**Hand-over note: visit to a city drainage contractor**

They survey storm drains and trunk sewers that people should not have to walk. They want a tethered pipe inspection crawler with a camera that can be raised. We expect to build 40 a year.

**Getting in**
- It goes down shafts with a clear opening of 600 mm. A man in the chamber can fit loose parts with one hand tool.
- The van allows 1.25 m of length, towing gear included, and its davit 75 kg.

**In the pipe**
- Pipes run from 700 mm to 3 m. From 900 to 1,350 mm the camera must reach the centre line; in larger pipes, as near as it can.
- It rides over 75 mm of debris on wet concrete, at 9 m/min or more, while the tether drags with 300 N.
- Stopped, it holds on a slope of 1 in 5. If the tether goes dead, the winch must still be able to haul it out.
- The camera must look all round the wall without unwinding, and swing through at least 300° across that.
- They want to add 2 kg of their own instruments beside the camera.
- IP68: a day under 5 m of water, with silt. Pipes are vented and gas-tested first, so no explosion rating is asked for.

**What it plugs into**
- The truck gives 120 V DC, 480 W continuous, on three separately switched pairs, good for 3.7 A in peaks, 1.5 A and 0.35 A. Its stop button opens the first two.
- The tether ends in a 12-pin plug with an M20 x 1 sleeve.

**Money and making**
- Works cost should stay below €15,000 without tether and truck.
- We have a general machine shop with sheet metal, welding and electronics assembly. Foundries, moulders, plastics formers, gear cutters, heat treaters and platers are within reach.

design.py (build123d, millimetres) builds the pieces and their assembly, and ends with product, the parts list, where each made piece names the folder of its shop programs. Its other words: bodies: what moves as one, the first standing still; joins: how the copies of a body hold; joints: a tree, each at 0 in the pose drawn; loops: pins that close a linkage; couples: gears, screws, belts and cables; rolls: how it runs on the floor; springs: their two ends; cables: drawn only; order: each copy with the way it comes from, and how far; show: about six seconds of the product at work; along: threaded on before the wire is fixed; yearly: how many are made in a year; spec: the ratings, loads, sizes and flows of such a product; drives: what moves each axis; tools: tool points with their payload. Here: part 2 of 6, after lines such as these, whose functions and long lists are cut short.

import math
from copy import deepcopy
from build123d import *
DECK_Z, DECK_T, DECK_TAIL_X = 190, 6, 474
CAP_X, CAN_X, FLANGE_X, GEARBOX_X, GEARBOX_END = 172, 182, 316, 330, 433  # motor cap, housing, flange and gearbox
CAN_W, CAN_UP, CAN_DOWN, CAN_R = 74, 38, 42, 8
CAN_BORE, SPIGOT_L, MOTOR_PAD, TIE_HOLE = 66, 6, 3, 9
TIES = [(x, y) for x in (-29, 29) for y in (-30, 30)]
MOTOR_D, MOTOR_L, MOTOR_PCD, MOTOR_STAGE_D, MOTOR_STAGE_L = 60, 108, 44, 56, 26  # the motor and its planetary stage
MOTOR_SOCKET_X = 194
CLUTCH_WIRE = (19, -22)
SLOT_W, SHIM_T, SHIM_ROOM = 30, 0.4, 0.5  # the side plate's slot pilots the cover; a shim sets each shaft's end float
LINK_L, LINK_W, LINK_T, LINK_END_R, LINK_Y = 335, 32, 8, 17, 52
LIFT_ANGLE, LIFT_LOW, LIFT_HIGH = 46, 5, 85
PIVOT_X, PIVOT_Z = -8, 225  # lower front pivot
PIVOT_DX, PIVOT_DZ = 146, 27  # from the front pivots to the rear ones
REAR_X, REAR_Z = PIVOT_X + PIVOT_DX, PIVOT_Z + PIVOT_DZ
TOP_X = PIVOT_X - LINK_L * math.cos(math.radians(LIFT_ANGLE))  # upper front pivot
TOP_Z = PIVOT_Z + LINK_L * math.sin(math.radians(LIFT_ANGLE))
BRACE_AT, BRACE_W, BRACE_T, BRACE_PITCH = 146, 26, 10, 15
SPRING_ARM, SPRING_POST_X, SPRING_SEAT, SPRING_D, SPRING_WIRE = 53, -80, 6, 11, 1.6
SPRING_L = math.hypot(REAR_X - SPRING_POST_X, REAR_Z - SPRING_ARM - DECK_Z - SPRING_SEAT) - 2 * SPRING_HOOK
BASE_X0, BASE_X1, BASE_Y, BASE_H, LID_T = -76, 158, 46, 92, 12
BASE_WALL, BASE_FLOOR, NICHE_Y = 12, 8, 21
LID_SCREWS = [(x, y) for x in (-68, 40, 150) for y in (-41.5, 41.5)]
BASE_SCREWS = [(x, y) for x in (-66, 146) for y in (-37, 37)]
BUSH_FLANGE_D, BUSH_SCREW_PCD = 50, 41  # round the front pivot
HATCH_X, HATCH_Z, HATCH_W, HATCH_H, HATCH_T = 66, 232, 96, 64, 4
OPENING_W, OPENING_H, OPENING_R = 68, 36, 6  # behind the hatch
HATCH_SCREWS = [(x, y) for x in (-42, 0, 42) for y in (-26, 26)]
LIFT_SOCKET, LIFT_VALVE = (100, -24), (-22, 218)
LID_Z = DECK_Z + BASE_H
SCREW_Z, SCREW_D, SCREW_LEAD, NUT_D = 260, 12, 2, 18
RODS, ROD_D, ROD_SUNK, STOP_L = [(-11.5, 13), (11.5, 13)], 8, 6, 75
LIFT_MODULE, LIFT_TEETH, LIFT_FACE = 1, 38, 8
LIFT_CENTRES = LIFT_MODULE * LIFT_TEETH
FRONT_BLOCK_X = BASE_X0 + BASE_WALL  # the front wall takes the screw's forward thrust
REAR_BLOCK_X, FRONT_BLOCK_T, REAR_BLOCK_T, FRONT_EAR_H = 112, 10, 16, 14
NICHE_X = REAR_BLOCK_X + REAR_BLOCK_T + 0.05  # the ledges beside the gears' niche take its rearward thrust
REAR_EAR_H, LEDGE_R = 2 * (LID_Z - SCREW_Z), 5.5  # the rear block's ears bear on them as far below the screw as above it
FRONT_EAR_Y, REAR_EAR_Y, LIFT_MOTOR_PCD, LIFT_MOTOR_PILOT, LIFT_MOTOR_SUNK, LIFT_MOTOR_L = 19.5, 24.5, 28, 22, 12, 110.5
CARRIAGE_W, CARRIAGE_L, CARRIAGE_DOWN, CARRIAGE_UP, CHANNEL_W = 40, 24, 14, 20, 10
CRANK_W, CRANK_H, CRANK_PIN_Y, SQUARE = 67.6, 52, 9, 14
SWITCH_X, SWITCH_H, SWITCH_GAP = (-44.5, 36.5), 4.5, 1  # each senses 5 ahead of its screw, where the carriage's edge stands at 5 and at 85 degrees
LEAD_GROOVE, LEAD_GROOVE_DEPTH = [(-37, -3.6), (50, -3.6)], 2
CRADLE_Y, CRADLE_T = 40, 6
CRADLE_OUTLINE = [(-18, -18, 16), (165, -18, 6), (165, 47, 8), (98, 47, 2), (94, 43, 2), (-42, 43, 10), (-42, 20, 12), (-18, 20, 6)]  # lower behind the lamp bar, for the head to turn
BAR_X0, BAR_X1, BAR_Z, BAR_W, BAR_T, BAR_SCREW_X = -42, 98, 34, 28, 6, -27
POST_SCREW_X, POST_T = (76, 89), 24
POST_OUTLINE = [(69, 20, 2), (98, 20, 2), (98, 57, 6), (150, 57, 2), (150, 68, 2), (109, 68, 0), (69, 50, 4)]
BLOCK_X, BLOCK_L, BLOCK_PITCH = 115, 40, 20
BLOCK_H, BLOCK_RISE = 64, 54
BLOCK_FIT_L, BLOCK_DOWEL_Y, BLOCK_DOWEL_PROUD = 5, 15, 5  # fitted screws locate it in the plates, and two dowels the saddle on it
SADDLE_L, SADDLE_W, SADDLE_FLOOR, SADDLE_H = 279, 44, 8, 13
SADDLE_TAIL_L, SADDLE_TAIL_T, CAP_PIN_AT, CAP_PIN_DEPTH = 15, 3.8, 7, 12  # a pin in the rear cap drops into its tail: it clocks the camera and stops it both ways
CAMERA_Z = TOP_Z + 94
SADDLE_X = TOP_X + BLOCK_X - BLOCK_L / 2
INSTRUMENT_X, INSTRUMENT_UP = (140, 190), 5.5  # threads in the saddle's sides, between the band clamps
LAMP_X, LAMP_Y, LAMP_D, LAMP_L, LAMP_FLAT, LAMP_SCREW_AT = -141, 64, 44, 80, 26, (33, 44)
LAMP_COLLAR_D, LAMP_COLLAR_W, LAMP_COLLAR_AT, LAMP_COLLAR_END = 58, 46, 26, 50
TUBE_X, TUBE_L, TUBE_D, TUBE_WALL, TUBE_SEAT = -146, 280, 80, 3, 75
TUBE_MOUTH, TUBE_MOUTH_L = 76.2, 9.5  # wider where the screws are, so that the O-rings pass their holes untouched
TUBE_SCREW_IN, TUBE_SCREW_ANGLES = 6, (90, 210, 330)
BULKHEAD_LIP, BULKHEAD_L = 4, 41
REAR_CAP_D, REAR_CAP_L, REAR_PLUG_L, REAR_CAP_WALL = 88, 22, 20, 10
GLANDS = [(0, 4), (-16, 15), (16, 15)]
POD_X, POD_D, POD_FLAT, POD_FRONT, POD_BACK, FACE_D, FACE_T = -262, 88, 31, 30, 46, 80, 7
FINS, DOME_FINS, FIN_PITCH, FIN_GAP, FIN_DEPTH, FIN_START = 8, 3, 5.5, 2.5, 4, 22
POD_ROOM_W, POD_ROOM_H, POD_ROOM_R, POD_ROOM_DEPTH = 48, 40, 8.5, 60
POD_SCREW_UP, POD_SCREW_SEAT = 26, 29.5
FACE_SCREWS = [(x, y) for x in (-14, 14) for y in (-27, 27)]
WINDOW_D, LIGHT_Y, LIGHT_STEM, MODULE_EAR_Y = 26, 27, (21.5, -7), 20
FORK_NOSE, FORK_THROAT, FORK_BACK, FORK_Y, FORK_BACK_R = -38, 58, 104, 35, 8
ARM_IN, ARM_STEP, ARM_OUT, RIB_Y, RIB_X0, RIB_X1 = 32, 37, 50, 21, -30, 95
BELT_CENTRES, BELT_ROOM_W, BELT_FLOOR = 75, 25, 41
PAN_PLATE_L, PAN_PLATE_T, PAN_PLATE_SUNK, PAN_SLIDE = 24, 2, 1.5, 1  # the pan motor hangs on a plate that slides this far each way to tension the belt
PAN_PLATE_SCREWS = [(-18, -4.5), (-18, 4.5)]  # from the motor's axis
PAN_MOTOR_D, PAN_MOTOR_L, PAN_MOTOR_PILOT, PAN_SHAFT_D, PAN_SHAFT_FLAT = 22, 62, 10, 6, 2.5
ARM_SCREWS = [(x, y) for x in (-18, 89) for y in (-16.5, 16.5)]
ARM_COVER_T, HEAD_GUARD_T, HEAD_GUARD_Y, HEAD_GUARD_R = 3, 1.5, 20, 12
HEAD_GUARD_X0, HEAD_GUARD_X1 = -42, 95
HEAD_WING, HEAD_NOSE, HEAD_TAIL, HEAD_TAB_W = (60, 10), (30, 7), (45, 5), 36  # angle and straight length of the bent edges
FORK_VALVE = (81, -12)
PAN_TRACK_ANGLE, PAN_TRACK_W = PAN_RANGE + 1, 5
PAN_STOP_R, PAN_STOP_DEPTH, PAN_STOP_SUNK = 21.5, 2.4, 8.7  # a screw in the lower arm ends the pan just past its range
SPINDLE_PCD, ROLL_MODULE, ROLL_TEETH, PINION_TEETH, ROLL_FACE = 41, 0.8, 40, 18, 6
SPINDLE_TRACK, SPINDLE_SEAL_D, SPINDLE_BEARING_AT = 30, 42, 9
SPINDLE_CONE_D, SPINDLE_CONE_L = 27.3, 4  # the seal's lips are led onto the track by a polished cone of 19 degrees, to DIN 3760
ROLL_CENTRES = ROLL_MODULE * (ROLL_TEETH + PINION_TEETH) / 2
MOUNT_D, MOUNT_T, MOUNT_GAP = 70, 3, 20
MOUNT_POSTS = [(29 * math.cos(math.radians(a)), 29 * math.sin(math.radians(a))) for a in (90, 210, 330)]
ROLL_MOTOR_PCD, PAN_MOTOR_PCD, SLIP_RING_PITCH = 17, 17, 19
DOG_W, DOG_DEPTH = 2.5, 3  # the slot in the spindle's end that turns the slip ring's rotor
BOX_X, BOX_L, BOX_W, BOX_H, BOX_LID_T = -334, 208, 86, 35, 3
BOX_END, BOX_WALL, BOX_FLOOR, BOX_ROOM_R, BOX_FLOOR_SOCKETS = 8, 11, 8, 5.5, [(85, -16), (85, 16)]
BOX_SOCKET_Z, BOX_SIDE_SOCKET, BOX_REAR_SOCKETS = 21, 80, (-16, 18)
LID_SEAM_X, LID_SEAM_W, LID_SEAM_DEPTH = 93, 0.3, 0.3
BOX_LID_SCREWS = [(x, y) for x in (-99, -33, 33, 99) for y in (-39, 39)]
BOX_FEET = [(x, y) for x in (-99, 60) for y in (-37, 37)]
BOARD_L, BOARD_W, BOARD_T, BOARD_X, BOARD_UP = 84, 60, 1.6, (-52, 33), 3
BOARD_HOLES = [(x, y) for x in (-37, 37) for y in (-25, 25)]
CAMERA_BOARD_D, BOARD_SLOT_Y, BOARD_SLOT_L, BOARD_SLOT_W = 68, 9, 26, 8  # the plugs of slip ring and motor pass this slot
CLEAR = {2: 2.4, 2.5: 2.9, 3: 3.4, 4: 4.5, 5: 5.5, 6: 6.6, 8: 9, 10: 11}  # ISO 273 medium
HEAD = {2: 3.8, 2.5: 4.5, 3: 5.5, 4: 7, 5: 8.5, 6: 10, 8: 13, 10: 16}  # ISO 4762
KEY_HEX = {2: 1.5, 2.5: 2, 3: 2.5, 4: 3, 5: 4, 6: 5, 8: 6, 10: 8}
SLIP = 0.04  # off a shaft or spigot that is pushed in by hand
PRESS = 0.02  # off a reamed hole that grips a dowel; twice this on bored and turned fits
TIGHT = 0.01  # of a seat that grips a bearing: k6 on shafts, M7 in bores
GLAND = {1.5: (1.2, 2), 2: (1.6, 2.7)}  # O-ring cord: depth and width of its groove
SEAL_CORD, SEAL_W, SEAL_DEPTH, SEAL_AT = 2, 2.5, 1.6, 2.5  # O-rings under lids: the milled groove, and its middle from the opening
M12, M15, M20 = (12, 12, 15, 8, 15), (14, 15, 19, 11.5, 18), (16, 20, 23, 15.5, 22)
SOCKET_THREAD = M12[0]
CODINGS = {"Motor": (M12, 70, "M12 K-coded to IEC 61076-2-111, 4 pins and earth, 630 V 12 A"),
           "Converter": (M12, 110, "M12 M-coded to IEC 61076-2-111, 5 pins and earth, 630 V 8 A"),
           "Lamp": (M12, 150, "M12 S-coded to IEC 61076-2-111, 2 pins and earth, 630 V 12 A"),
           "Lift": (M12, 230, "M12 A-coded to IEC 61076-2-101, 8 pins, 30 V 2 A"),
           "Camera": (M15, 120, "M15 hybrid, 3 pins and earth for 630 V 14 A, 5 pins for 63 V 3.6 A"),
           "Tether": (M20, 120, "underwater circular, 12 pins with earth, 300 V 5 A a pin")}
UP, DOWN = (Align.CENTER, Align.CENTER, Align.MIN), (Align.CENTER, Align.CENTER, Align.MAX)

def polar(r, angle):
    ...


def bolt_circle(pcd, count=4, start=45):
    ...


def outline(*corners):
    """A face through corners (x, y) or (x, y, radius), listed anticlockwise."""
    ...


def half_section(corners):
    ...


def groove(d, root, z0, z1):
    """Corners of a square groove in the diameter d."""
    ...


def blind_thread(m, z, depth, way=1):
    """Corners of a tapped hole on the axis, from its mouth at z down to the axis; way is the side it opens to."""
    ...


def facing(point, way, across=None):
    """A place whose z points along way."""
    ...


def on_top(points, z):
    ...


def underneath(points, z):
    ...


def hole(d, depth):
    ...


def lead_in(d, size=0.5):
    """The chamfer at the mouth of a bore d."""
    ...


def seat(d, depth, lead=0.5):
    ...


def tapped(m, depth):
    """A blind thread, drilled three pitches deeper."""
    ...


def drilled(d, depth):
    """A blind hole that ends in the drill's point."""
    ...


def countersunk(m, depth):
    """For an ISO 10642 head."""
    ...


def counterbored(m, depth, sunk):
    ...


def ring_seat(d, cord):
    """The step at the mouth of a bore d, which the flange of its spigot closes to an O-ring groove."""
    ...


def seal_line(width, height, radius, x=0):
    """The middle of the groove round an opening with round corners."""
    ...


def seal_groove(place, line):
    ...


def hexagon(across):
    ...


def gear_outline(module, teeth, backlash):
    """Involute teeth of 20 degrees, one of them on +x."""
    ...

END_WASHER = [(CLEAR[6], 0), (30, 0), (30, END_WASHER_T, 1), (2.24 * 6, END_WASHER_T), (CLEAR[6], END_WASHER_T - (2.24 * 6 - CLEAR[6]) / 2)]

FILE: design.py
def make_end_washer():
    with BuildPart() as washer:
        revolve(half_section(END_WASHER), Axis.Z)
    return washer.part


# Cap, housing and flange are drawn along the motor's axis: z points to the tail, y up.
def can_outline():
    return outline((-CAN_W / 2, -CAN_DOWN, CAN_R), (CAN_W / 2, -CAN_DOWN, CAN_R), (CAN_W / 2, CAN_UP, CAN_R), (-CAN_W / 2, CAN_UP, CAN_R))


CAN_L, MOTOR_FLANGE_T, CAP_T, TIE_SUNK, MOTOR_SCREW_SUNK = FLANGE_X - CAN_X, GEARBOX_X - FLANGE_X, CAN_X - CAP_X, 6.5, 6


def make_motor_housing():
    with BuildPart() as housing:
        extrude(can_outline(), CAN_L)
        with Locations((0, 0, CAN_L)):
            hole(CAN_BORE, CAN_L)
            with Locations(*TIES):
                hole(TIE_HOLE, CAN_L)
        with Locations(Location((0, 0, CAN_L)), facing((0, 0, 0), (0, 0, -1))):
            ring_seat(CAN_BORE, 2)
        with Locations(facing((0, -CAN_DOWN, MOTOR_SOCKET_X - CAN_X), (0, -1, 0))):
            hole(SOCKET_THREAD, 11)
    return housing.part


def make_motor_cap():
    with BuildPart() as cap:
        extrude(can_outline(), CAP_T)
        with Locations((0, 0, CAP_T)):
            Cylinder((CAN_BORE - SLIP) / 2, 4.5, align=UP)
        chamfer(cap.edges().group_by(Axis.Z)[-1], 0.6)
        with Locations(*underneath(TIES, 0)):
            hole(CLEAR[5], CAP_T)
            hole(12.5, TIE_SUNK)
    return cap.part


def make_motor_flange():
    back = MOTOR_FLANGE_T + SPIGOT_L
    with BuildPart() as flange:
        with Locations((0, 0, -SPIGOT_L)):
            Cylinder((CAN_BORE - SLIP) / 2, back + SPIGOT_L, align=UP)
            chamfer(flange.edges().filter_by(GeomType.CIRCLE), 0.6)
            Cylinder(26, MOTOR_PAD, align=DOWN)
        extrude(can_outline(), MOTOR_FLANGE_T)
        with Locations((0, 0, back)):
            seat(32, 9 + SHIM_ROOM)  # bearing 6002
            hole(24, back + SPIGOT_L + MOTOR_PAD)  # the motor's pilot
            with Locations(*bolt_circle(MOTOR_PCD, start=0)):
                counterbored(4, back + SPIGOT_L + MOTOR_PAD, MOTOR_SCREW_SUNK)
            with Locations(CLUTCH_WIRE, (-CLUTCH_WIRE[0], CLUTCH_WIRE[1])):
                hole(4, back + SPIGOT_L + MOTOR_PAD)
            with Locations(*TIES):
                hole(CLEAR[5], back)
    return flange.part


# ================================================================ lift
def lift_room(ledge_r=10.5):
    x0, x1, y = BASE_X0 + BASE_WALL, BASE_X1 - 10, BASE_Y - BASE_WALL
    return outline((x0, -y, 10.5), (NICHE_X, -y, ledge_r), (NICHE_X, -NICHE_Y, 1), (x1, -NICHE_Y, 10.5), (x1, NICHE_Y, 10.5), (NICHE_X, NICHE_Y, 1), (NICHE_X, y, ledge_r), (x0, y, 10.5))


def lift_plan():
    return outline((BASE_X0, -BASE_Y, 5), (BASE_X1, -BASE_Y, 5), (BASE_X1, BASE_Y, 5), (BASE_X0, BASE_Y, 5))


def lift_seal_line():
    x0, x1 = BASE_X0 + BASE_WALL, BASE_X1 - 10
    return seal_line(x1 - x0, 2 * (BASE_Y - BASE_WALL), 10.5, (x0 + x1) / 2)


def hatch_seal_line():
    return seal_line(OPENING_W, OPENING_H, OPENING_R)


def make_lift_base():
    near = facing((HATCH_X, -BASE_Y, HATCH_Z - DECK_Z), (0, -1, 0), (1, 0, 0))
    with BuildPart() as base:
        extrude(lift_plan(), BASE_H)
        extrude(Plane.XY.offset(BASE_FLOOR) * lift_room(), BASE_H, mode=Mode.SUBTRACT)
        extrude(Plane.XY.offset(BASE_H) * lift_room(LEDGE_R), -REAR_EAR_H - 1, mode=Mode.SUBTRACT)
        chamfer(base.faces().sort_by(Axis.Z)[-1].inner_wires()[0].edges(), 0.5)
        add(seal_groove(Pos(0, 0, BASE_H), lift_seal_line()), mode=Mode.SUBTRACT)
        with Locations(*on_top(LID_SCREWS, BASE_H)):
            tapped(4, 10)
        with Locations(*underneath(BASE_SCREWS, 0)):
            tapped(6, 12)
        for s in (-1, 1):
            with Locations(facing((PIVOT_X, s * BASE_Y, PIVOT_Z - DECK_Z), (0, s, 0))):
                seat(23, SHAFT_BUSH_L + GLAND[2][1], 0.8)  # the O-ring goes in over the fitted shaft, and the bush closes its groove
                hole(20.1, BASE_WALL)
                with Locations(*bolt_circle(BUSH_SCREW_PCD)):
                    tapped(3, 7.5)
            with Locations(facing((REAR_X, s * BASE_Y, REAR_Z - DECK_Z), (0, s, 0))):
                tapped(8, 15)
        with BuildSketch(Plane(near)):
            RectangleRounded(OPENING_W, OPENING_H, OPENING_R)
        extrude(amount=-BASE_WALL, mode=Mode.SUBTRACT)
        add(seal_groove(near, hatch_seal_line()), mode=Mode.SUBTRACT)
        with Locations(near):
            with Locations(*HATCH_SCREWS):
                tapped(3, 7)
        with Locations(facing((BASE_X0, LIFT_VALVE[0], LIFT_VALVE[1] - DECK_Z), (-1, 0, 0))):
            hole(6, 8)  # M6 for the purge valve
            hole(5, BASE_WALL + 1)
    return base.part


EAR_SCREWS = [(x, s * y) for x, y in ((FRONT_BLOCK_X + FRONT_BLOCK_T / 2, FRONT_EAR_Y), (REAR_BLOCK_X + REAR_BLOCK_T / 2, REAR_EAR_Y)) for s in (-1, 1)]


def make_lift_lid():
    with BuildPart() as lid:
        extrude(lift_plan(), LID_T)
        chamfer(lid.edges().group_by(Axis.Z)[-1], 1)
        with Locations(*on_top(LID_SCREWS, LID_T)):
            hole(CLEAR[4], LID_T)
        with Locations((*LIFT_SOCKET, LID_T)):
            hole(SOCKET_THREAD, LID_T)
        with Locations(*underneath(EAR_SCREWS, 0)):
            tapped(4, 7.5)
        with Locations(*underneath([(x, 0) for x in SWITCH_X], 0)):
            tapped(3, 6)
        with BuildSketch():
            SlotCenterPoint((Vector(LEAD_GROOVE[0]) + LEAD_GROOVE[1]) / 2, LEAD_GROOVE[1], SEAL_W)
        extrude(amount=LEAD_GROOVE_DEPTH, mode=Mode.SUBTRACT)  # the front switch's lead is potted in here
    return lid.part


def make_lift_hatch():
    with BuildPart() as hatch:
        with BuildSketch():
            RectangleRounded(HATCH_W, HATCH_H, 5)
        extrude(amount=HATCH_T)
        with Locations(*on_top(HATCH_SCREWS, HATCH_T)):
            countersunk(3, HATCH_T)
    return hatch.part


SHAFT_BUSH_T, SHAFT_BUSH_L = LINK_Y - BASE_Y - 0.2, 5.5  # its flange carries the shaft out to the link
SHAFT_BUSH = [(20.1, -SHAFT_BUSH_L, 0.3), (23.06, -SHAFT_BUSH_L, 0.4), (23.06, 0), (BUSH_FLANGE_D, 0), (BUSH_FLANGE_D, SHAFT_BUSH_T, 0.5), (20.1, SHAFT_BUSH_T, 0.5)]


def make_shaft_bush():
    with BuildPart() as bush:
        revolve(half_section(SHAFT_BUSH), Axis.Z)
        with Locations(*on_top(bolt_circle(BUSH_SCREW_PCD), SHAFT_BUSH_T)):
            countersunk(3, SHAFT_BUSH_T)
    return bush.part


# The two blocks and the carriage are drawn about the lead screw: z points to the tail, y up.
BLOCK_TOP = LID_Z - SCREW_Z


def hanger(ear_y, ear_h, half, low):
    """A block that hangs under the lid by two ears."""
    wide, under = ear_y + 4, BLOCK_TOP - ear_h
    return outline((-half, low, half - 1), (half, low, half - 1), (half, under), (wide, under), (wide, BLOCK_TOP), (-wide, BLOCK_TOP), (-wide, under), (-half, under))


def ear_holes(ear_y, ear_h, thick):
    with Locations(*[facing((s * ear_y, BLOCK_TOP, thick / 2), (0, 1, 0)) for s in (-1, 1)]):
        hole(CLEAR[4], ear_h)


def make_front_screw_block():
    with BuildPart() as block:
        extrude(hanger(FRONT_EAR_Y, FRONT_EAR_H, 14.5, -15), FRONT_BLOCK_T)
        with Locations((0, 0, FRONT_BLOCK_T)):
            seat(22, 7)  # angular contact bearing 708
            hole(16, FRONT_BLOCK_T)
            with Locations(*RODS):
                hole(ROD_D + 0.1, ROD_SUNK + 0.1)
        ear_holes(FRONT_EAR_Y, FRONT_EAR_H, FRONT_BLOCK_T)
    return block.part


def make_rear_screw_block():
    with BuildPart() as block:
        extrude(hanger(REAR_EAR_Y, REAR_EAR_H, NICHE_Y - 0.5, -LIFT_CENTRES - NICHE_Y), REAR_BLOCK_T)
        with Locations(facing((0, 0, 0), (0, 0, -1))):
            seat(22 - TIGHT, 7 + SHIM_ROOM)  # angular contact bearing 708 and its shim
            hole(16, REAR_BLOCK_T)
        with Locations(*underneath(RODS, 0)):
            hole(ROD_D + 0.1, ROD_SUNK + 0.1)
        with Locations(facing((0, -LIFT_CENTRES, 0), (0, 0, -1))):
            hole(36.4, LIFT_MOTOR_SUNK)
            hole(LIFT_MOTOR_PILOT, LIFT_MOTOR_SUNK + 2.7)
            hole(12, REAR_BLOCK_T)
        with Locations(*on_top([(x, y - LIFT_CENTRES) for x, y in bolt_circle(LIFT_MOTOR_PCD)], REAR_BLOCK_T)):
            countersunk(3, REAR_BLOCK_T - LIFT_MOTOR_SUNK)
        ear_holes(REAR_EAR_Y, REAR_EAR_H, REAR_BLOCK_T)
    return block.part


CARRIAGE_PIN_DEPTH = 8


def carriage_outline():
    half = CARRIAGE_W / 2
    return outline((-half, -CARRIAGE_DOWN, 2), (half, -CARRIAGE_DOWN, 2), (half, CARRIAGE_UP, 2), (-half, CARRIAGE_UP, 2))


def make_carriage():
    with BuildPart() as carriage:
        extrude(carriage_outline(), CARRIAGE_L / 2, both=True)
        with Locations((0, BLOCK_TOP - SWITCH_H - SWITCH_GAP)):  # the limit switches pass through this channel and sense its floor
            Box(CHANNEL_W, CARRIAGE_UP, CARRIAGE_L, align=(Align.CENTER, Align.MIN, Align.CENTER), mode=Mode.SUBTRACT)
        with Locations(facing((0, 0, -CARRIAGE_L / 2), (0, 0, -1))):
            hole(NUT_D + 4.4, 3)
            with Locations((0, 0, -3)):
                seat(NUT_D - 2 * PRESS, CARRIAGE_L - 3, 0.4)  # the nut
        with Locations(*on_top(RODS, CARRIAGE_L / 2)):
            hole(ROD_D + 0.1, CARRIAGE_L)
        with Locations(*[facing((s * CARRIAGE_W / 2, 0, 0), (s, 0, 0)) for s in (-1, 1)]):
            drilled(6 - PRESS, CARRIAGE_PIN_DEPTH + 0.5)  # dowels, reamed
        with Locations(facing((0, -CARRIAGE_DOWN, 0), (0, -1, 0))):
            hole(4, CARRIAGE_DOWN)  # M4 set screw on the nut
    return carriage.part


CRANK_HUB_R, CRANK_ARM_W, CRANK_GAP = 16, 20, CARRIAGE_W + 1


def crank_outline():
    with BuildSketch() as face:
        Circle(CRANK_HUB_R)
        add(outline((-CRANK_ARM_W / 2, 0), (CRANK_ARM_W / 2, 0), (CRANK_ARM_W / 2, CRANK_H, 4), (-CRANK_ARM_W / 2, CRANK_H, 4)))
        fillet([v for v in face.vertices() if 0 < v.Y < CRANK_HUB_R and abs(v.X) < CRANK_HUB_R - 1], 10.5)
    return face.sketch


def crank_slot():
    with BuildSketch() as face:
        with Locations((0, CRANK_H)):
            SlotOverall(2 * (CRANK_H - SCREW_Z + PIVOT_Z + 5), 6.1, rotation=90)
    return face.sketch


def make_crank():
    with BuildPart() as crank:
        extrude(crank_outline(), CRANK_W / 2, both=True)
        with BuildSketch():
            Circle(10)
            add(crank_slot())
        extrude(amount=CRANK_W / 2, both=True, mode=Mode.SUBTRACT)
        with Locations((0, 0, CRANK_W / 2)):
            lead_in(20)
        with Locations((0, CRANK_HUB_R + CRANK_H / 2)):
            Box(2 * CRANK_ARM_W, CRANK_H, CRANK_GAP, mode=Mode.SUBTRACT)
        with Locations(*[facing((0, CRANK_HUB_R, s * CRANK_PIN_Y), (0, 1, 0)) for s in (-1, 1)]):
            hole(6 - PRESS, 2 * CRANK_HUB_R)  # dowels, reamed
    return crank.part


_shaft_end = [(20 - SLIP, LINK_Y, 0.7), (18, LINK_Y), (18, LINK_Y + LINK_T - 0.3, 0.5), *blind_thread(6, LINK_Y + LINK_T - 0.3, 14)]
CROSS_SHAFT = [(d, -z, *c) for d, z, *c in reversed(_shaft_end)] + _shaft_end
CRANK_PIN_WAY = (*polar(1, LIFT_ANGLE - 90), 0)  # the crank stands upright at the drawn angle


def make_cross_shaft():
    with BuildPart() as shaft:
        revolve(half_section(CROSS_SHAFT), Axis.Z)
        with BuildSketch(Plane.XY.offset(LINK_Y), Plane.XY.offset(-LINK_Y - LINK_T)):
            Circle(12)
            Rectangle(SQUARE - SLIP, SQUARE - SLIP, mode=Mode.SUBTRACT)
        extrude(amount=LINK_T, mode=Mode.SUBTRACT)
        with Locations(*[facing(Vector(CRANK_PIN_WAY) * 10 + (0, 0, s * CRANK_PIN_Y), CRANK_PIN_WAY) for s in (-1, 1)]):
            hole(6, 20)  # dowels, reamed
    return shaft.part


LIFT_GEAR = [(8, 0, 0.4), (LIFT_MODULE * (LIFT_TEETH + 2), 0), (LIFT_MODULE * (LIFT_TEETH + 2), LIFT_FACE), (20, LIFT_FACE), (20, 16, 0.5), (8, 16, 0.4)]
ROLL_GEAR = [(16, 0, 0.4), (ROLL_MODULE * (ROLL_TEETH + 2), 0), (ROLL_MODULE * (ROLL_TEETH + 2), ROLL_FACE), (26, ROLL_FACE), (26, 13, 0.5), (16, 13, 0.4)]
ROLL_PINION = [(4, 0), (ROLL_MODULE * (PINION_TEETH + 2), 0), (ROLL_MODULE * (PINION_TEETH + 2), ROLL_FACE), (12, ROLL_FACE), (12, 12, 0.4), (4, 12)]
BACKLASH = 0.08


def spur_gear(section, module, teeth, screw):
    """Teeth from z = 0, a hub above them, and a set screw on +x."""
    (bore, _), (hub, top), face = section[0][:2], section[-2][:2], section[2][1]
    with BuildPart() as gear:
        extrude(gear_outline(module, teeth, BACKLASH), face)
        Cylinder(hub / 2, top, align=UP)
        revolve(half_section(section), Axis.Z, mode=Mode.INTERSECT)
        with Locations(facing((hub / 2, 0, (face + top) / 2), (1, 0, 0))):
            hole(screw, hub / 2)
    return gear.part


def make_lift_gear():
    return spur_gear(LIFT_GEAR, LIFT_MODULE, LIFT_TEETH, 4)


def link_outline():
    with BuildSketch() as face:
        with Locations((LINK_L / 2, 0)):
            Rectangle(LINK_L, LINK_W)
        with Locations((0, 0), (LINK_L, 0)):
            Circle(LINK_END_R)
    return face.sketch


BRACE_SCREWS = [(BRACE_AT, s * BRACE_PITCH / 2) for s in (-1, 1)]
SPRING_EYE = polar(SPRING_ARM, 90 + LIFT_ANGLE)  # straight under the pivot at the drawn angle


def make_front_link():
    with BuildPart() as link:
        extrude(link_outline(), LINK_T)
        Box(SQUARE, SQUARE, LINK_T, align=UP, mode=Mode.SUBTRACT)
        with Locations((LINK_L, 0, LINK_T)):
            hole(12, LINK_T)  # bush, reamed
        with Locations(*on_top(BRACE_SCREWS, LINK_T)):
            hole(CLEAR[4], LINK_T)
    return link.part


def rear_link_outline():
    with BuildSketch() as face:
        add(link_outline())
        with Locations(Rot(0, 0, 90 + LIFT_ANGLE)):
            add(outline((0, -14), (SPRING_ARM + 7.5, -7, 6), (SPRING_ARM + 7.5, 7, 6), (0, 14)))
    return face.sketch


def make_rear_link():
    with BuildPart() as link:
        extrude(rear_link_outline(), LINK_T)
        with Locations((0, 0, LINK_T), (LINK_L, 0, LINK_T)):
            hole(12, LINK_T)  # bushes, reamed
        with Locations((*SPRING_EYE, LINK_T)):
            hole(5, LINK_T)  # M5 for the spring post
    return link.part


def make_link_brace():
    with BuildPart() as brace:
        with BuildSketch():
            Rectangle(2 * LINK_Y, BRACE_W)
        extrude(amount=BRACE_T)
        with Locations(*[facing((s * LINK_Y, y, BRACE_T / 2), (s, 0, 0)) for s in (-1, 1) for _, y in BRACE_SCREWS]):
            tapped(4, 10)
    return brace.part


def make_lift_spring():
    with BuildPart() as spring:
        Cylinder(SPRING_D / 2, SPRING_L, align=UP)
        Cylinder(SPRING_D / 2 - SPRING_WIRE, SPRING_L, align=UP, mode=Mode.SUBTRACT)
    return spring.part


# ================================================================ cradle and lamps
BLOCK_Z = CAMERA_Z - TUBE_D / 2 - SADDLE_FLOOR - BLOCK_H / 2 - TOP_Z
BLOCK_SCREWS = [(BLOCK_X + s * BLOCK_PITCH / 2, BLOCK_Z + BLOCK_RISE / 2) for s in (-1, 1)]
POST_SCREWS = [(x, BAR_Z) for x in POST_SCREW_X]
CRADLE_PIVOTS = [(0, 0), (PIVOT_DX, PIVOT_DZ)]
SHOULDER_Y, SPACER_SPIGOT = CRADLE_Y + CRADLE_T, 14  # where the shoulder screws seat


def make_cradle_plate():
    with BuildPart() as plate:
        extrude(outline(*CRADLE_OUTLINE), CRADLE_T)
        with Locations(*on_top(CRADLE_PIVOTS, CRADLE_T)):
            hole(SPACER_SPIGOT, CRADLE_T)  # reamed
        with Locations(*on_top(BLOCK_SCREWS, CRADLE_T)):
            hole(6, CRADLE_T)  # fitted screws, reamed
        with Locations(*on_top(POST_SCREWS, CRADLE_T)):
            hole(CLEAR[5], CRADLE_T)
        with Locations((BAR_SCREW_X, BAR_Z, CRADLE_T)):
            hole(6, CRADLE_T)  # M6
    return plate.part


_spacer_end = [(18, CRADLE_Y, 0.5), (SPACER_SPIGOT + 2 * PRESS, CRADLE_Y), (SPACER_SPIGOT + 2 * PRESS, SHOULDER_Y, 0.5), *blind_thread(8, SHOULDER_Y, 15)]
CRADLE_SPACER = [(d, -z, *c) for d, z, *c in reversed(_spacer_end)] + _spacer_end


def make_cradle_spacer():
    with BuildPart() as spacer:
        revolve(half_section(CRADLE_SPACER), Axis.Z)
    return spacer.part


def make_cradle_block():
    with BuildPart() as block:
        Box(BLOCK_L, 2 * CRADLE_Y, BLOCK_H)
        with BuildSketch(Plane.YZ):
            with Locations((0, -5)):
                RectangleRounded(44, 34, 8.5)
        extrude(amount=BLOCK_L / 2, both=True, mode=Mode.SUBTRACT)
        with Locations(*[facing((x - BLOCK_X, s * CRADLE_Y, k * BLOCK_RISE / 2), (0, s, 0)) for s in (-1, 1) for k in (-1, 1) for x, _ in BLOCK_SCREWS]):
            hole(6, BLOCK_FIT_L)  # fitted screws, reamed
            tapped(5, 15)
        with Locations(*on_top([(x - BLOCK_X, 0) for x, _ in BLOCK_SCREWS], BLOCK_H / 2)):
            tapped(6, 14)
        with Locations(*on_top([(0, s * BLOCK_DOWEL_Y) for s in (-1, 1)], BLOCK_H / 2)):
            drilled(6 - PRESS, 16.5 - BLOCK_DOWEL_PROUD)  # dowels, reamed
    return block.part


SADDLE_SCREWS = [(BLOCK_L / 2 + s * BLOCK_PITCH / 2, 0) for s in (-1, 1)]
SADDLE_DOWELS = [(BLOCK_L / 2, s * BLOCK_DOWEL_Y) for s in (-1, 1)]
SADDLE_SEAT, SADDLE_PIN_X = 4, TUBE_X + TUBE_L + CAP_PIN_AT - SADDLE_X


def make_saddle():
    with BuildPart() as saddle:
        Box(SADDLE_L + SADDLE_TAIL_L, SADDLE_W, SADDLE_H, align=(Align.MIN, Align.CENTER, Align.MIN))
        chamfer(saddle.edges().group_by(Axis.Z)[0], 1)
        with Locations((SADDLE_L / 2, 0, SADDLE_FLOOR + TUBE_D / 2)):
            Cylinder(TUBE_D / 2, SADDLE_L, rotation=(0, 90, 0), mode=Mode.SUBTRACT)
        with Locations((SADDLE_L, 0, SADDLE_TAIL_T)):
            Box(SADDLE_TAIL_L, SADDLE_W, SADDLE_H, align=(Align.MIN, Align.CENTER, Align.MIN), mode=Mode.SUBTRACT)
        with Locations(*on_top(SADDLE_SCREWS, SADDLE_H)):
            hole(CLEAR[6], SADDLE_H)
            hole(12, SADDLE_H - SADDLE_SEAT)
        with Locations(*underneath(SADDLE_DOWELS, 0)):
            drilled(6 + PRESS, BLOCK_DOWEL_PROUD + 1)  # dowels, reamed
            lead_in(6 + PRESS)
        with Locations((SADDLE_PIN_X, 0, SADDLE_TAIL_T)):
            seat(6.1, SADDLE_TAIL_T)  # the rear cap's pin, reamed
        with Locations(*[facing((x, s * SADDLE_W / 2, INSTRUMENT_UP), (0, s, 0)) for s in (-1, 1) for x in INSTRUMENT_X]):
            tapped(5, 8)  # M5 for the customer's instruments
    return saddle.part


def lamp_bar_blank():
    low, high = BAR_Z - BAR_W / 2, BAR_Z + BAR_W / 2
    with BuildSketch() as face:
        add(outline((BAR_X0, low, 12), (BAR_X1, low, 2), (BAR_X1, high, 2), (BAR_X0, high, 12)))
        with Locations((BAR_SCREW_X, BAR_Z)):
            Circle(CLEAR[6] / 2, mode=Mode.SUBTRACT)
    return face.sketch


def make_lamp_bar():
    with BuildPart() as bar:
        extrude(lamp_bar_blank(), BAR_T)
        with Locations(*on_top(POST_SCREWS, BAR_T)):
            hole(CLEAR[5], BAR_T)
    return bar.part


LAMP_SCREW_X = [LAMP_X + at - TOP_X for at in LAMP_SCREW_AT]
POST_TOP = CAMERA_Z - LAMP_FLAT - TOP_Z


def make_lamp_post():
    with BuildPart() as post:
        extrude(outline(*POST_OUTLINE), POST_T)
        with Locations(*on_top(POST_SCREWS, POST_T)):
            hole(5, POST_T)  # M5
        with Locations(*[facing((x, POST_TOP, POST_T / 2), (0, 1, 0)) for x in LAMP_SCREW_X]):
            hole(CLEAR[4], 11)
    return post.part


# The lamp is drawn from its glass: z points to the tail, y up.
LAMP_THREAD, LAMP_THREAD_L, LAMP_OPENING, LAMP_NECK_D = 42, 8, 34, 34  # M42 x 1
LED_D, LED_L, LED_MOUTH, DRIVER_D, DRIVER_END = 35, 29, 33, 19, 55  # the LED light, with its driver in its tail
LAMP_BODY = [(LED_D, 0, 0.3), (LAMP_THREAD, 0, 0.6), (LAMP_THREAD, LAMP_THREAD_L - 2), (40, LAMP_THREAD_L - 2), (40, LAMP_THREAD_L), (LAMP_D, LAMP_THREAD_L, 0.4),
             (LAMP_D, LAMP_COLLAR_AT), (LAMP_COLLAR_D, LAMP_COLLAR_AT, 1), (LAMP_COLLAR_D, LAMP_COLLAR_END, 1), (LAMP_NECK_D, LAMP_COLLAR_END), (LAMP_NECK_D, LAMP_L, 1.5),
             (SOCKET_THREAD, LAMP_L), (SOCKET_THREAD, LAMP_L - 8), (14, LAMP_L - 8), (14, DRIVER_END + 1), (DRIVER_D, DRIVER_END + 1), (DRIVER_D, LED_L, 0.5), (LED_D, LED_L)]
# The gasket presses the LED light on the shoulder of its bore, through which its heat reaches the body.
LAMP_BEZEL = [(LAMP_OPENING, -6, 0.8), (46, -6, 1.5), (46, LAMP_THREAD_L, 0.3), (LAMP_THREAD, LAMP_THREAD_L), (LAMP_THREAD, 0.6), (42.6, 0.6), (42.6, -1.4),
              (40.2, -1.4), (40.2, -4.2), (LAMP_OPENING, -4.2)]

def make_lamp_body():
    with BuildPart() as body:
        revolve(half_section(LAMP_BODY), Axis.Z)
        with Locations((0, -LAMP_FLAT, 0)):
            Box(LAMP_COLLAR_W, LAMP_FLAT + LAMP_COLLAR_D, LAMP_L, align=(Align.CENTER, Align.MIN, Align.MIN), mode=Mode.INTERSECT)  # the collar's three flats
        with Locations(*[facing((0, -LAMP_FLAT, z), (0, -1, 0)) for z in LAMP_SCREW_AT]):
            tapped(4, 10.5)
    return body.part


def make_lamp_bezel():
    with BuildPart() as bezel:
        revolve(half_section(LAMP_BEZEL), Axis.Z)
    return bezel.part


LAMP_GASKET_T, LAMP_GASKET_GAP = 1.5, 1.2  # free and squeezed


def make_lamp_gasket():
    with BuildPart() as gasket:
        with BuildSketch():
            Circle(20)
            Circle(LED_MOUTH / 2, mode=Mode.SUBTRACT)
        extrude(amount=LAMP_GASKET_T)
    return gasket.part


# ================================================================ camera
# Turned pieces of the camera are drawn along its axis: z points to the tail, y up.
def radial(d, z):
    return [facing((*polar(d / 2, a), z), (*polar(1, a), 0)) for a in TUBE_SCREW_ANGLES]


_tube_end = [(TUBE_D - 2 * TUBE_WALL, 22), (TUBE_SEAT, 22), (TUBE_SEAT, TUBE_MOUTH_L + 2), (TUBE_MOUTH, TUBE_MOUTH_L), (TUBE_MOUTH, 0, 0.4), (TUBE_D, 0, 0.3)]
CAMERA_TUBE = _tube_end + [(d, TUBE_L - z, *c) for d, z, *c in reversed(_tube_end)]


def make_camera_tube():
    with BuildPart() as tube:
        revolve(half_section(CAMERA_TUBE), Axis.Z)
        with Locations(*radial(TUBE_D, TUBE_SCREW_IN), *radial(TUBE_D, TUBE_L - TUBE_SCREW_IN)):
            hole(CLEAR[3], 5)
    return tube.part


PLUG_D, PLUG_PILOT, PLUG_PILOT_L, PLUG_RING_AT = TUBE_SEAT - SLIP, TUBE_MOUTH - 0.1, TUBE_MOUTH_L - 0.5, 13
PLUG_ROOT = TUBE_SEAT - 2 * GLAND[2][0]
BULKHEAD_END = BULKHEAD_L - BULKHEAD_LIP
BULKHEAD = [(SPINDLE_SEAL_D, -BULKHEAD_LIP, 0.6), (TUBE_D, -BULKHEAD_LIP, 0.8), (TUBE_D, 0), (PLUG_PILOT, 0), (PLUG_PILOT, PLUG_PILOT_L), (PLUG_D, PLUG_PILOT_L + 1),
            *groove(PLUG_D, PLUG_ROOT, PLUG_RING_AT, PLUG_RING_AT + GLAND[2][1]), (PLUG_D, 20, 0.8), (70, 20),
            (70, BULKHEAD_END, 0.5), (37, BULKHEAD_END, 0.4), (37, BULKHEAD_END - 7), (33, BULKHEAD_END - 7),
            (33, SPINDLE_BEARING_AT + 7), (37, SPINDLE_BEARING_AT + 7), (37, 4, 0.4), (SPINDLE_SEAL_D, 4)]


def make_bulkhead():
    with BuildPart() as bulkhead:
        revolve(half_section(BULKHEAD), Axis.Z)
        with Locations(*radial(PLUG_PILOT, TUBE_SCREW_IN), *on_top(MOUNT_POSTS, BULKHEAD_END)):
            tapped(3, 7)
    return bulkhead.part


REAR_CAP = [(60, -REAR_PLUG_L, 0.5), (PLUG_D, -REAR_PLUG_L, 0.8), *groove(PLUG_D, PLUG_ROOT, -PLUG_RING_AT - GLAND[2][1], -PLUG_RING_AT),
            (PLUG_D, -PLUG_PILOT_L - 1), (PLUG_PILOT, -PLUG_PILOT_L), (PLUG_PILOT, 0), (REAR_CAP_D, 0, 1),
            (REAR_CAP_D, REAR_CAP_L, 3), (0, REAR_CAP_L), (0, REAR_CAP_L - REAR_CAP_WALL), (54, REAR_CAP_L - REAR_CAP_WALL), (54, -12), (60, -12)]


def make_rear_cap():
    with BuildPart() as cap:
        revolve(half_section(REAR_CAP), Axis.Z)
        with Locations(*radial(PLUG_PILOT, -TUBE_SCREW_IN)):
            tapped(3, 7)
        with Locations((*GLANDS[0], REAR_CAP_L)):
            hole(M15[0], REAR_CAP_WALL)
        with Locations(*on_top(GLANDS[1:], REAR_CAP_L)):
            hole(8, REAR_CAP_WALL)  # M8 x 1 for the lamp leads
        with Locations(facing((0, -REAR_CAP_D / 2, CAP_PIN_AT), (0, -1, 0))):
            drilled(6 - PRESS, CAP_PIN_DEPTH + 0.5)  # dowel, reamed
    return cap.part


SPINDLE_AT = POD_X + FORK_BACK - TUBE_X  # its flange, from the tube's front end
SPINDLE_END = BULKHEAD_END + 16
SPINDLE = [(8, SPINDLE_AT - 5), (16 - SLIP, SPINDLE_AT - 5, 0.6), (16 - SLIP, SPINDLE_AT), (52, SPINDLE_AT, 0.3), (52, SPINDLE_AT + 6, 0.5), (SPINDLE_TRACK, SPINDLE_AT + 6),
           (SPINDLE_TRACK, SPINDLE_BEARING_AT - SPINDLE_CONE_L), (SPINDLE_CONE_D, SPINDLE_BEARING_AT), (25 + TIGHT, SPINDLE_BEARING_AT),
           *groove(25 + TIGHT, 23.9, BULKHEAD_END, BULKHEAD_END + 1.3), (25 + TIGHT, BULKHEAD_END + 3, 0.5), (16 - SLIP, BULKHEAD_END + 3), (16 - SLIP, SPINDLE_END, 0.5), (8, SPINDLE_END)]


def make_spindle():
    with BuildPart() as spindle:
        revolve(half_section(SPINDLE), Axis.Z)
        with Locations(*on_top(bolt_circle(SPINDLE_PCD), SPINDLE_AT + 6)):
            countersunk(4, 6)
        with Locations((0, 0, SPINDLE_END)):
            Box(DOG_W, 20, DOG_DEPTH, align=DOWN, mode=Mode.SUBTRACT)
    return spindle.part


def make_roll_gear():
    return spur_gear(ROLL_GEAR, ROLL_MODULE, ROLL_TEETH, 4)


def make_roll_pinion():
    return spur_gear(ROLL_PINION, ROLL_MODULE, PINION_TEETH, 3)


ROLL_MOTOR_SCREWS = [(x, y - ROLL_CENTRES) for x, y in bolt_circle(ROLL_MOTOR_PCD, 2, 0)]
SLIP_RING_SCREWS = [(s * SLIP_RING_PITCH / 2, 0) for s in (-1, 1)]


def motor_mount_blank():
    with BuildSketch() as face:
        Circle(MOUNT_D / 2)
        Circle(4.5, mode=Mode.SUBTRACT)
        SlotOverall(15, DOG_W + 1, rotation=90, mode=Mode.SUBTRACT)  # the rotor's lugs pass here
        with Locations((0, -ROLL_CENTRES)):
            Circle(6.15, mode=Mode.SUBTRACT)
        with Locations(*MOUNT_POSTS):
            Circle(CLEAR[3] / 2, mode=Mode.SUBTRACT)
    return face.sketch


def make_motor_mount():
    with BuildPart() as mount:
        extrude(motor_mount_blank(), MOUNT_T)
        with Locations(*on_top(ROLL_MOTOR_SCREWS, MOUNT_T)):
            hole(CLEAR[2], MOUNT_T)
        with Locations(*on_top(SLIP_RING_SCREWS, MOUNT_T)):
            hole(2.5, MOUNT_T)  # M2.5
    return mount.part


def belt_room(width=BELT_ROOM_W):
    with BuildSketch() as face:
        SlotCenterPoint(((BELT_CENTRES + PAN_SLIDE) / 2, 0), (0, 0), width)
    return face.sketch


def arm_seal_line():
    return belt_room(BELT_ROOM_W + 2 * SEAL_AT)


def pan_plate_outline(x0, x1, width):
    """Square at x0, and round about x1."""
    with BuildSketch() as face:
        add(outline((x0, -width / 2, 5.5), (x1, -width / 2), (x1, width / 2), (x0, width / 2, 5.5)))
        with Locations((x1, 0)):
            Circle(width / 2)
    return face.sketch


def pan_plate_seat():
    return pan_plate_outline(BELT_CENTRES - PAN_PLATE_L - PAN_SLIDE - 0.5, BELT_CENTRES + PAN_SLIDE, BELT_ROOM_W)


def fork_plan():
    return outline((FORK_NOSE, -FORK_Y, 25), (FORK_BACK, -FORK_Y, 5), (FORK_BACK, FORK_Y, 5), (FORK_NOSE, FORK_Y, 25))


def fork_gap():
    return outline((FORK_NOSE - 10, -ARM_IN, 9), (FORK_THROAT, -ARM_IN, 9), (FORK_THROAT, ARM_IN, 9), (FORK_NOSE - 10, ARM_IN, 9))


def rib_plan():
    return outline((RIB_X0, -RIB_Y, 10), (RIB_X1, -RIB_Y, 3), (RIB_X1, RIB_Y, 3), (RIB_X0, RIB_Y, 10))


PAN_MOTOR_Z = BELT_FLOOR - PAN_PLATE_SUNK
PAN_MOTOR_SCREWS = bolt_circle(PAN_MOTOR_PCD, 3, 60)


def pan_motor_plate_blank():
    with BuildSketch() as face:
        add(pan_plate_outline(-PAN_PLATE_L, 0, BELT_ROOM_W - 0.4))
        Circle(PAN_MOTOR_PILOT / 2 + 0.1, mode=Mode.SUBTRACT)
        with Locations(*PAN_PLATE_SCREWS):
            SlotCenterToCenter(2 * PAN_SLIDE, CLEAR[3], mode=Mode.SUBTRACT)
    return face.sketch


def make_pan_motor_plate():
    with BuildPart() as plate:
        extrude(pan_motor_plate_blank(), PAN_PLATE_T)
        with Locations(*on_top(PAN_MOTOR_SCREWS, PAN_PLATE_T)):
            countersunk(2, PAN_PLATE_T)
    return plate.part


def make_fork():
    with BuildPart() as fork:
        extrude(fork_plan(), ARM_STEP, both=True)
        extrude(Plane.XZ * outline((FORK_NOSE, -ARM_STEP), (FORK_BACK, -ARM_STEP, FORK_BACK_R), (FORK_BACK, ARM_STEP, FORK_BACK_R), (FORK_NOSE, ARM_STEP)), FORK_Y, both=True, mode=Mode.INTERSECT)
        extrude(rib_plan(), ARM_OUT, both=True)
        extrude(Plane.XZ * fork_gap(), FORK_Y, both=True, mode=Mode.SUBTRACT)
        for s in (-1, 1):
            extrude(Plane.XY.offset(s * BELT_FLOOR) * belt_room(), s * ARM_OUT, mode=Mode.SUBTRACT)  # belt above, wires below
            add(seal_groove(facing((0, 0, s * ARM_OUT), (0, 0, s), (1, 0, 0)), arm_seal_line()), mode=Mode.SUBTRACT)
            with Locations(facing((0, 0, s * BELT_FLOOR), (0, 0, s))):
                seat(19 - TIGHT, 5, 0.4)  # bearing 6800
                hole(15, 5.5)
                with Locations((0, 0, -5.5)):
                    lead_in(10.1, 0.6)
                hole(10.1, BELT_FLOOR - ARM_IN)  # the O-ring runs here
            with Locations(*[facing((x, y, s * ARM_OUT), (0, 0, s)) for x, y in ARM_SCREWS]):
                tapped(3, 7)
        with Locations(facing((-PAN_STOP_R, 0, -ARM_OUT), (0, 0, -1))):
            hole(4, ARM_OUT - ARM_IN)  # M4 for the pan stop
            hole(8, PAN_STOP_SUNK)
        extrude(Plane.XY.offset(BELT_FLOOR) * pan_plate_seat(), -PAN_PLATE_SUNK, mode=Mode.SUBTRACT)
        with Locations((BELT_CENTRES, 0, PAN_MOTOR_Z)):
            hole(PAN_MOTOR_D + 2 * PAN_SLIDE + 0.5, BELT_FLOOR + PAN_MOTOR_Z)  # pan motor
            with Locations(*PAN_PLATE_SCREWS):
                tapped(3, 7)
        with Locations(facing((FORK_BACK, 0, 0), (1, 0, 0))):
            hole(16, 5.5)  # the spindle's pilot
            ring_seat(16, 1.5)
            hole(8, FORK_BACK - BELT_CENTRES)
            with Locations(*bolt_circle(SPINDLE_PCD)):
                tapped(4, 8)
        with Locations(facing((FORK_VALVE[0], -FORK_Y, FORK_VALVE[1]), (0, -1, 0))):
            hole(6, 8)  # M6 for the purge valve
            hole(5, FORK_Y - 6)
    return fork.part


def arm_cover_blank():
    return outline((RIB_X0, -HEAD_GUARD_Y, 10), (RIB_X1, -HEAD_GUARD_Y, 3), (RIB_X1, HEAD_GUARD_Y, 3), (RIB_X0, HEAD_GUARD_Y, 10))


def make_arm_cover():
    with BuildPart() as cover:
        extrude(arm_cover_blank(), ARM_COVER_T)
        with Locations(*on_top(ARM_SCREWS, ARM_COVER_T)):
            hole(CLEAR[3], ARM_COVER_T)
    return cover.part


def bent_edge(angle, leg, width, corner):
    """An edge of the head guard that leaves the origin along +x and turns down."""
    r, t = HEAD_GUARD_R, HEAD_GUARD_T

    def on(radius, turned):
        return Vector(polar(radius, 90 - turned)) - (0, r)

    along = Vector(polar(leg, -angle))
    with BuildPart() as edge:
        with BuildSketch(Plane.XZ):
            with BuildLine():
                for radius in (r, r + t):
                    ThreePointArc(on(radius, 0), on(radius, angle / 2), on(radius, angle))
                Line(on(r, 0), on(r + t, 0))
                Polyline(on(r, angle), on(r, angle) + along, on(r + t, angle) + along, on(r + t, angle))
            make_face()
        extrude(amount=width / 2, both=True)
        fillet([e for e in edge.edges() if abs(e.length - t) < 1e-3 and e.center().X > 1], corner)
    return edge.part


def make_head_guard():
    length, middle = HEAD_GUARD_X1 - HEAD_GUARD_X0, (HEAD_GUARD_X0 + HEAD_GUARD_X1) / 2
    with BuildPart() as guard:
        with Locations((middle, 0)):
            Box(length, 2 * HEAD_GUARD_Y, HEAD_GUARD_T, align=UP)
        with Locations(*[Location((middle, s * HEAD_GUARD_Y, 0), (0, 0, s * 90)) for s in (-1, 1)]):
            add(bent_edge(*HEAD_WING, length, HEAD_WING[1] - 1))
        with Locations(Location((HEAD_GUARD_X0, 0, 0), (0, 0, 180))):
            add(bent_edge(*HEAD_NOSE, HEAD_TAB_W, HEAD_NOSE[1] - 1))
        with Locations((HEAD_GUARD_X1, 0)):
            add(bent_edge(*HEAD_TAIL, HEAD_TAB_W, HEAD_TAIL[1] - 1))
        with Locations(*on_top(ARM_SCREWS, HEAD_GUARD_T)):
            hole(CLEAR[3], HEAD_GUARD_T)
    return guard.part


# The pod is drawn along the line of sight: z points ahead, y along the pan axis.
POD_SHOULDER = -20
POD_BALL_R = math.hypot(POD_D / 2, POD_SHOULDER)
POD_BACK_D = 2 * math.sqrt(POD_BALL_R**2 - POD_BACK**2)
POD_FINS = [(FIN_START - k * FIN_PITCH - FIN_GAP, FIN_START - k * FIN_PITCH) for k in range(FINS)]
DOME_GROOVES = [(round(math.sqrt(POD_BALL_R**2 - (z1 - FIN_GAP / 2) ** 2)) - FIN_DEPTH, z1 - FIN_GAP, z1) for z1 in (FIN_START - (FINS + k) * FIN_PITCH for k in range(DOME_FINS))]
POD_PIN_IN, POD_PIN_STEP = POD_ROOM_H / 2, 24  # the pins are thinner at their inner O-rings, which so pass the screws' holes untouched


def pod_plan(radius):
    with BuildSketch() as face:
        Circle(radius)
        Rectangle(2 * radius, 2 * POD_FLAT, mode=Mode.INTERSECT)
    return face.sketch


def pod_room():
    with BuildSketch() as face:
        RectangleRounded(POD_ROOM_W, POD_ROOM_H, POD_ROOM_R)
    return face.sketch


def face_seal_line():
    return seal_line(POD_ROOM_W, POD_ROOM_H, POD_ROOM_R)


def pan_track():
    """The groove in which the pan stop runs; x points ahead."""
    with BuildSketch() as face:
        with BuildLine():
            arc = CenterArc((0, 0), PAN_STOP_R, -PAN_TRACK_ANGLE, 2 * PAN_TRACK_ANGLE)
        SlotArc(arc, PAN_TRACK_W)
    return face.sketch


def make_pod():
    with BuildPart() as pod:
        with BuildSketch(Plane.XZ):
            with BuildLine():
                Polyline((POD_BACK_D / 2, -POD_BACK), (0, -POD_BACK), (0, POD_FRONT), (FACE_D / 2, POD_FRONT), (POD_D / 2, POD_FRONT - 4), (POD_D / 2, POD_SHOULDER))
                RadiusArc((POD_D / 2, POD_SHOULDER), (POD_BACK_D / 2, -POD_BACK), POD_BALL_R)
            make_face()
            with Locations(*[(POD_D / 2, (z0 + z1) / 2) for z0, z1 in POD_FINS]):
                Rectangle(2 * FIN_DEPTH, FIN_GAP, mode=Mode.SUBTRACT)
            with Locations(*[(root, z0) for root, z0, _ in DOME_GROOVES]):
                Rectangle(POD_D / 2, FIN_GAP, align=Align.MIN, mode=Mode.SUBTRACT)
        revolve(axis=Axis.Z)
        Box(2 * POD_D, 2 * POD_FLAT, 2 * POD_D, mode=Mode.INTERSECT)
        extrude(Plane.XY.offset(POD_FRONT) * pod_room(), -POD_ROOM_DEPTH, mode=Mode.SUBTRACT)
        add(seal_groove(Pos(0, 0, POD_FRONT), face_seal_line()), mode=Mode.SUBTRACT)
        extrude(Plane((0, -POD_FLAT, 0), (0, 0, 1), (0, -1, 0)) * pan_track(), -PAN_STOP_DEPTH, mode=Mode.SUBTRACT)
        with Locations(*on_top(FACE_SCREWS, POD_FRONT)):
            tapped(3, 7)
        for s in (-1, 1):
            with Locations(facing((0, s * POD_FLAT, 0), (0, s, 0))):
                seat(10, POD_FLAT - POD_PIN_STEP, 0.4)  # pivot pins, bored
                with Locations((0, 0, POD_PIN_STEP - POD_FLAT)):
                    seat(8, POD_PIN_STEP, 0.7)
            with Locations(facing((POD_D / 2, s * POD_SCREW_UP, 0), (1, 0, 0))):
                hole(6.5, POD_D / 2 - POD_SCREW_SEAT + 0.5)
                hole(CLEAR[3], POD_D / 2 - 13)
                hole(3, POD_D / 2)  # M3
    return pod.part


LIGHT_SCREWS = [(s * 23, k * 22) for s in (-1, 1) for k in (-1, 1)]


def make_face_plate():
    with BuildPart() as plate:
        extrude(pod_plan(FACE_D / 2), FACE_T)
        with Locations((0, 0, FACE_T)):
            hole(WINDOW_D + 0.2, 3)
            hole(WINDOW_D - 5, FACE_T)
            with Locations(*FACE_SCREWS):
                counterbored(3, FACE_T, 3)
            with Locations(*LIGHT_SCREWS):
                tapped(2, 3.6)
            with Locations(*[(s * LIGHT_STEM[0], s * LIGHT_STEM[1]) for s in (-1, 1)]):
                hole(4.1, FACE_T)  # the lights' stems
                hole(7.6, GLAND[1.5][0])  # and their O-rings
        with Locations(*underneath([(s * MODULE_EAR_Y, 0) for s in (-1, 1)], 0)):
            tapped(2, 3.2)
    return plate.part


PIN_RINGS, PIN_END, PIN_FLAT, PULLEY_FLAT = {"5.5x1.5": POD_PIN_IN + 0.8, "7.5x1.5": ARM_IN + 0.8}, ARM_OUT - 2.5, 4.5, 3.3
_inner, _outer = PIN_RINGS.values()
_pin_shank = [(4, POD_PIN_IN), (8 - SLIP, POD_PIN_IN, 0.3), *groove(8 - SLIP, 5.65, _inner, _inner + GLAND[1.5][1]), (8 - SLIP, POD_PIN_STEP + 0.2), (10 - SLIP, POD_PIN_STEP + 0.2, 0.3),
              *groove(10 - SLIP, 7.65, _outer, _outer + GLAND[1.5][1]), (10 - SLIP, BELT_FLOOR - 5.6), (10 + TIGHT, BELT_FLOOR - 5), (10 + TIGHT, BELT_FLOOR), (12.5, BELT_FLOOR), (12.5, BELT_FLOOR + 1)]
PAN_PIN = _pin_shank + [(8, BELT_FLOOR + 1), (8, PIN_END, 0.3), (4, PIN_END)]
LOWER_PAN_PIN = _pin_shank + [(7, BELT_FLOOR + 1), (4, BELT_FLOOR - 1.6)]  # short and bell-mouthed, to leave the arm's room to the loop of the pod's lead


def pivot_pin(section):
    with BuildPart() as pin:
        revolve(half_section(section), Axis.Z)
        with Locations((PIN_FLAT + 2, 0, POD_SCREW_UP)):
            Box(4, 10, 5, mode=Mode.SUBTRACT)  # flat for the pod's screw
    return pin.part


def make_pan_pin():
    with BuildPart() as pin:
        add(pivot_pin(PAN_PIN))
        with Locations((PULLEY_FLAT + 2, 0, BELT_FLOOR + 1)):
            Box(4, 10, 10, align=UP, mode=Mode.SUBTRACT)  # flat for the pulley
    return pin.part


def make_lower_pan_pin():
    return pivot_pin(LOWER_PAN_PIN)


# ================================================================ front box and boards
def box_plan():
    with BuildSketch() as face:
        RectangleRounded(BOX_L, BOX_W, 3)
    return face.sketch


def box_room():
    with BuildSketch() as face:
        RectangleRounded(BOX_L - 2 * BOX_END, BOX_W - 2 * BOX_WALL, BOX_ROOM_R)
    return face.sketch


def box_seal_line():
    return seal_line(BOX_L - 2 * BOX_END, BOX_W - 2 * BOX_WALL, BOX_ROOM_R)


BOX_POSTS = [(x0 + x, y) for x0 in BOARD_X for x, y in BOARD_HOLES]
BOX_SOCKETS = [*[("Motor outlet", facing((BOX_SIDE_SOCKET, s * BOX_W / 2, BOX_SOCKET_Z), (0, s, 0), (1, 0, 0))) for s in (-1, 1)],
               *[(name, facing((BOX_L / 2, y, BOX_SOCKET_Z), (1, 0, 0), (0, 1, 0))) for name, y in zip(("Tether inlet", "Camera outlet"), BOX_REAR_SOCKETS)],
               *[(name, facing((x, y, 0), (0, 0, -1), (1, 0, 0))) for name, (x, y) in zip(("Lift outlet", "Converter outlet"), BOX_FLOOR_SOCKETS)]]  # the last two are under the deck


def coding(name):
    return CODINGS[name.split()[0]]


def make_front_box():
    with BuildPart() as box:
        extrude(box_plan(), BOX_H)
        extrude(Plane.XY.offset(BOX_FLOOR) * box_room(), BOX_H, mode=Mode.SUBTRACT)
        add(seal_groove(Pos(0, 0, BOX_H), box_seal_line()), mode=Mode.SUBTRACT)
        with Locations(*on_top(BOX_POSTS, BOX_FLOOR)):
            tapped(3, 4.5)
        with Locations(*on_top(BOX_LID_SCREWS, BOX_H)):
            tapped(3, 7)
        with Locations(*underneath(BOX_FEET, 0)):
            tapped(4, 8)
        for name, at in BOX_SOCKETS:
            with Locations(at):
                hole(coding(name)[0][0], BOX_WALL + 3)
        with Locations(facing((-BOX_L / 2, 0, BOX_SOCKET_Z), (-1, 0, 0))):
            hole(6, BOX_END)  # M6 for the purge valve
    return box.part


def make_box_lid():
    with BuildPart() as lid:
        extrude(box_plan(), BOX_LID_T)
        with Locations(*on_top(BOX_LID_SCREWS, BOX_LID_T)):
            countersunk(3, BOX_LID_T)
        with Locations(*on_top([(-LID_SEAM_X, 0), (LID_SEAM_X, 0)], BOX_LID_T)):
            Box(LID_SEAM_W, BOX_W, LID_SEAM_DEPTH, align=DOWN, mode=Mode.SUBTRACT)
    return lid.part


def make_drive_board():
    with BuildPart() as board:
        with BuildSketch():
            Rectangle(BOARD_L, BOARD_W)
            with Locations(*BOARD_HOLES):
                Circle(1.6, mode=Mode.SUBTRACT)
        extrude(amount=BOARD_T)
    return board.part


def make_control_board():
    return make_drive_board()


def make_camera_board():
    with BuildPart() as board:
        with BuildSketch():
            Circle(CAMERA_BOARD_D / 2)
            with Locations((0, BOARD_SLOT_Y)):
                SlotOverall(BOARD_SLOT_L, BOARD_SLOT_W, mode=Mode.SUBTRACT)
            with Locations(*MOUNT_POSTS):
                Circle(1.6, mode=Mode.SUBTRACT)
        extrude(amount=BOARD_T)
    return board.part


# ================================================================ standard parts
def ring(bore, outside, length):
    with BuildPart() as part:
        Cylinder(outside / 2, length, align=UP)
        if bore:
            Cylinder(bore / 2, length, align=UP, mode=Mode.SUBTRACT)
    return part.part


def spun(*corners):
    with BuildPart() as part:
        revolve(half_section(corners), Axis.Z)
    return part.part


def socket_head(corners, key, top, depth):
    with BuildPart() as screw:
        revolve(half_section(corners), Axis.Z)
        extrude(Plane.XY.offset(top) * hexagon(key), -depth, mode=Mode.SUBTRACT)
    return screw.part


def make_cap_screw(m, length):
    return socket_head([(0, -length), (m, -length, 0.1 * m), (m, 0), (HEAD[m], 0), (HEAD[m], m, 0.09 * m), (0, m)], KEY_HEX[m], m, 0.55 * m)
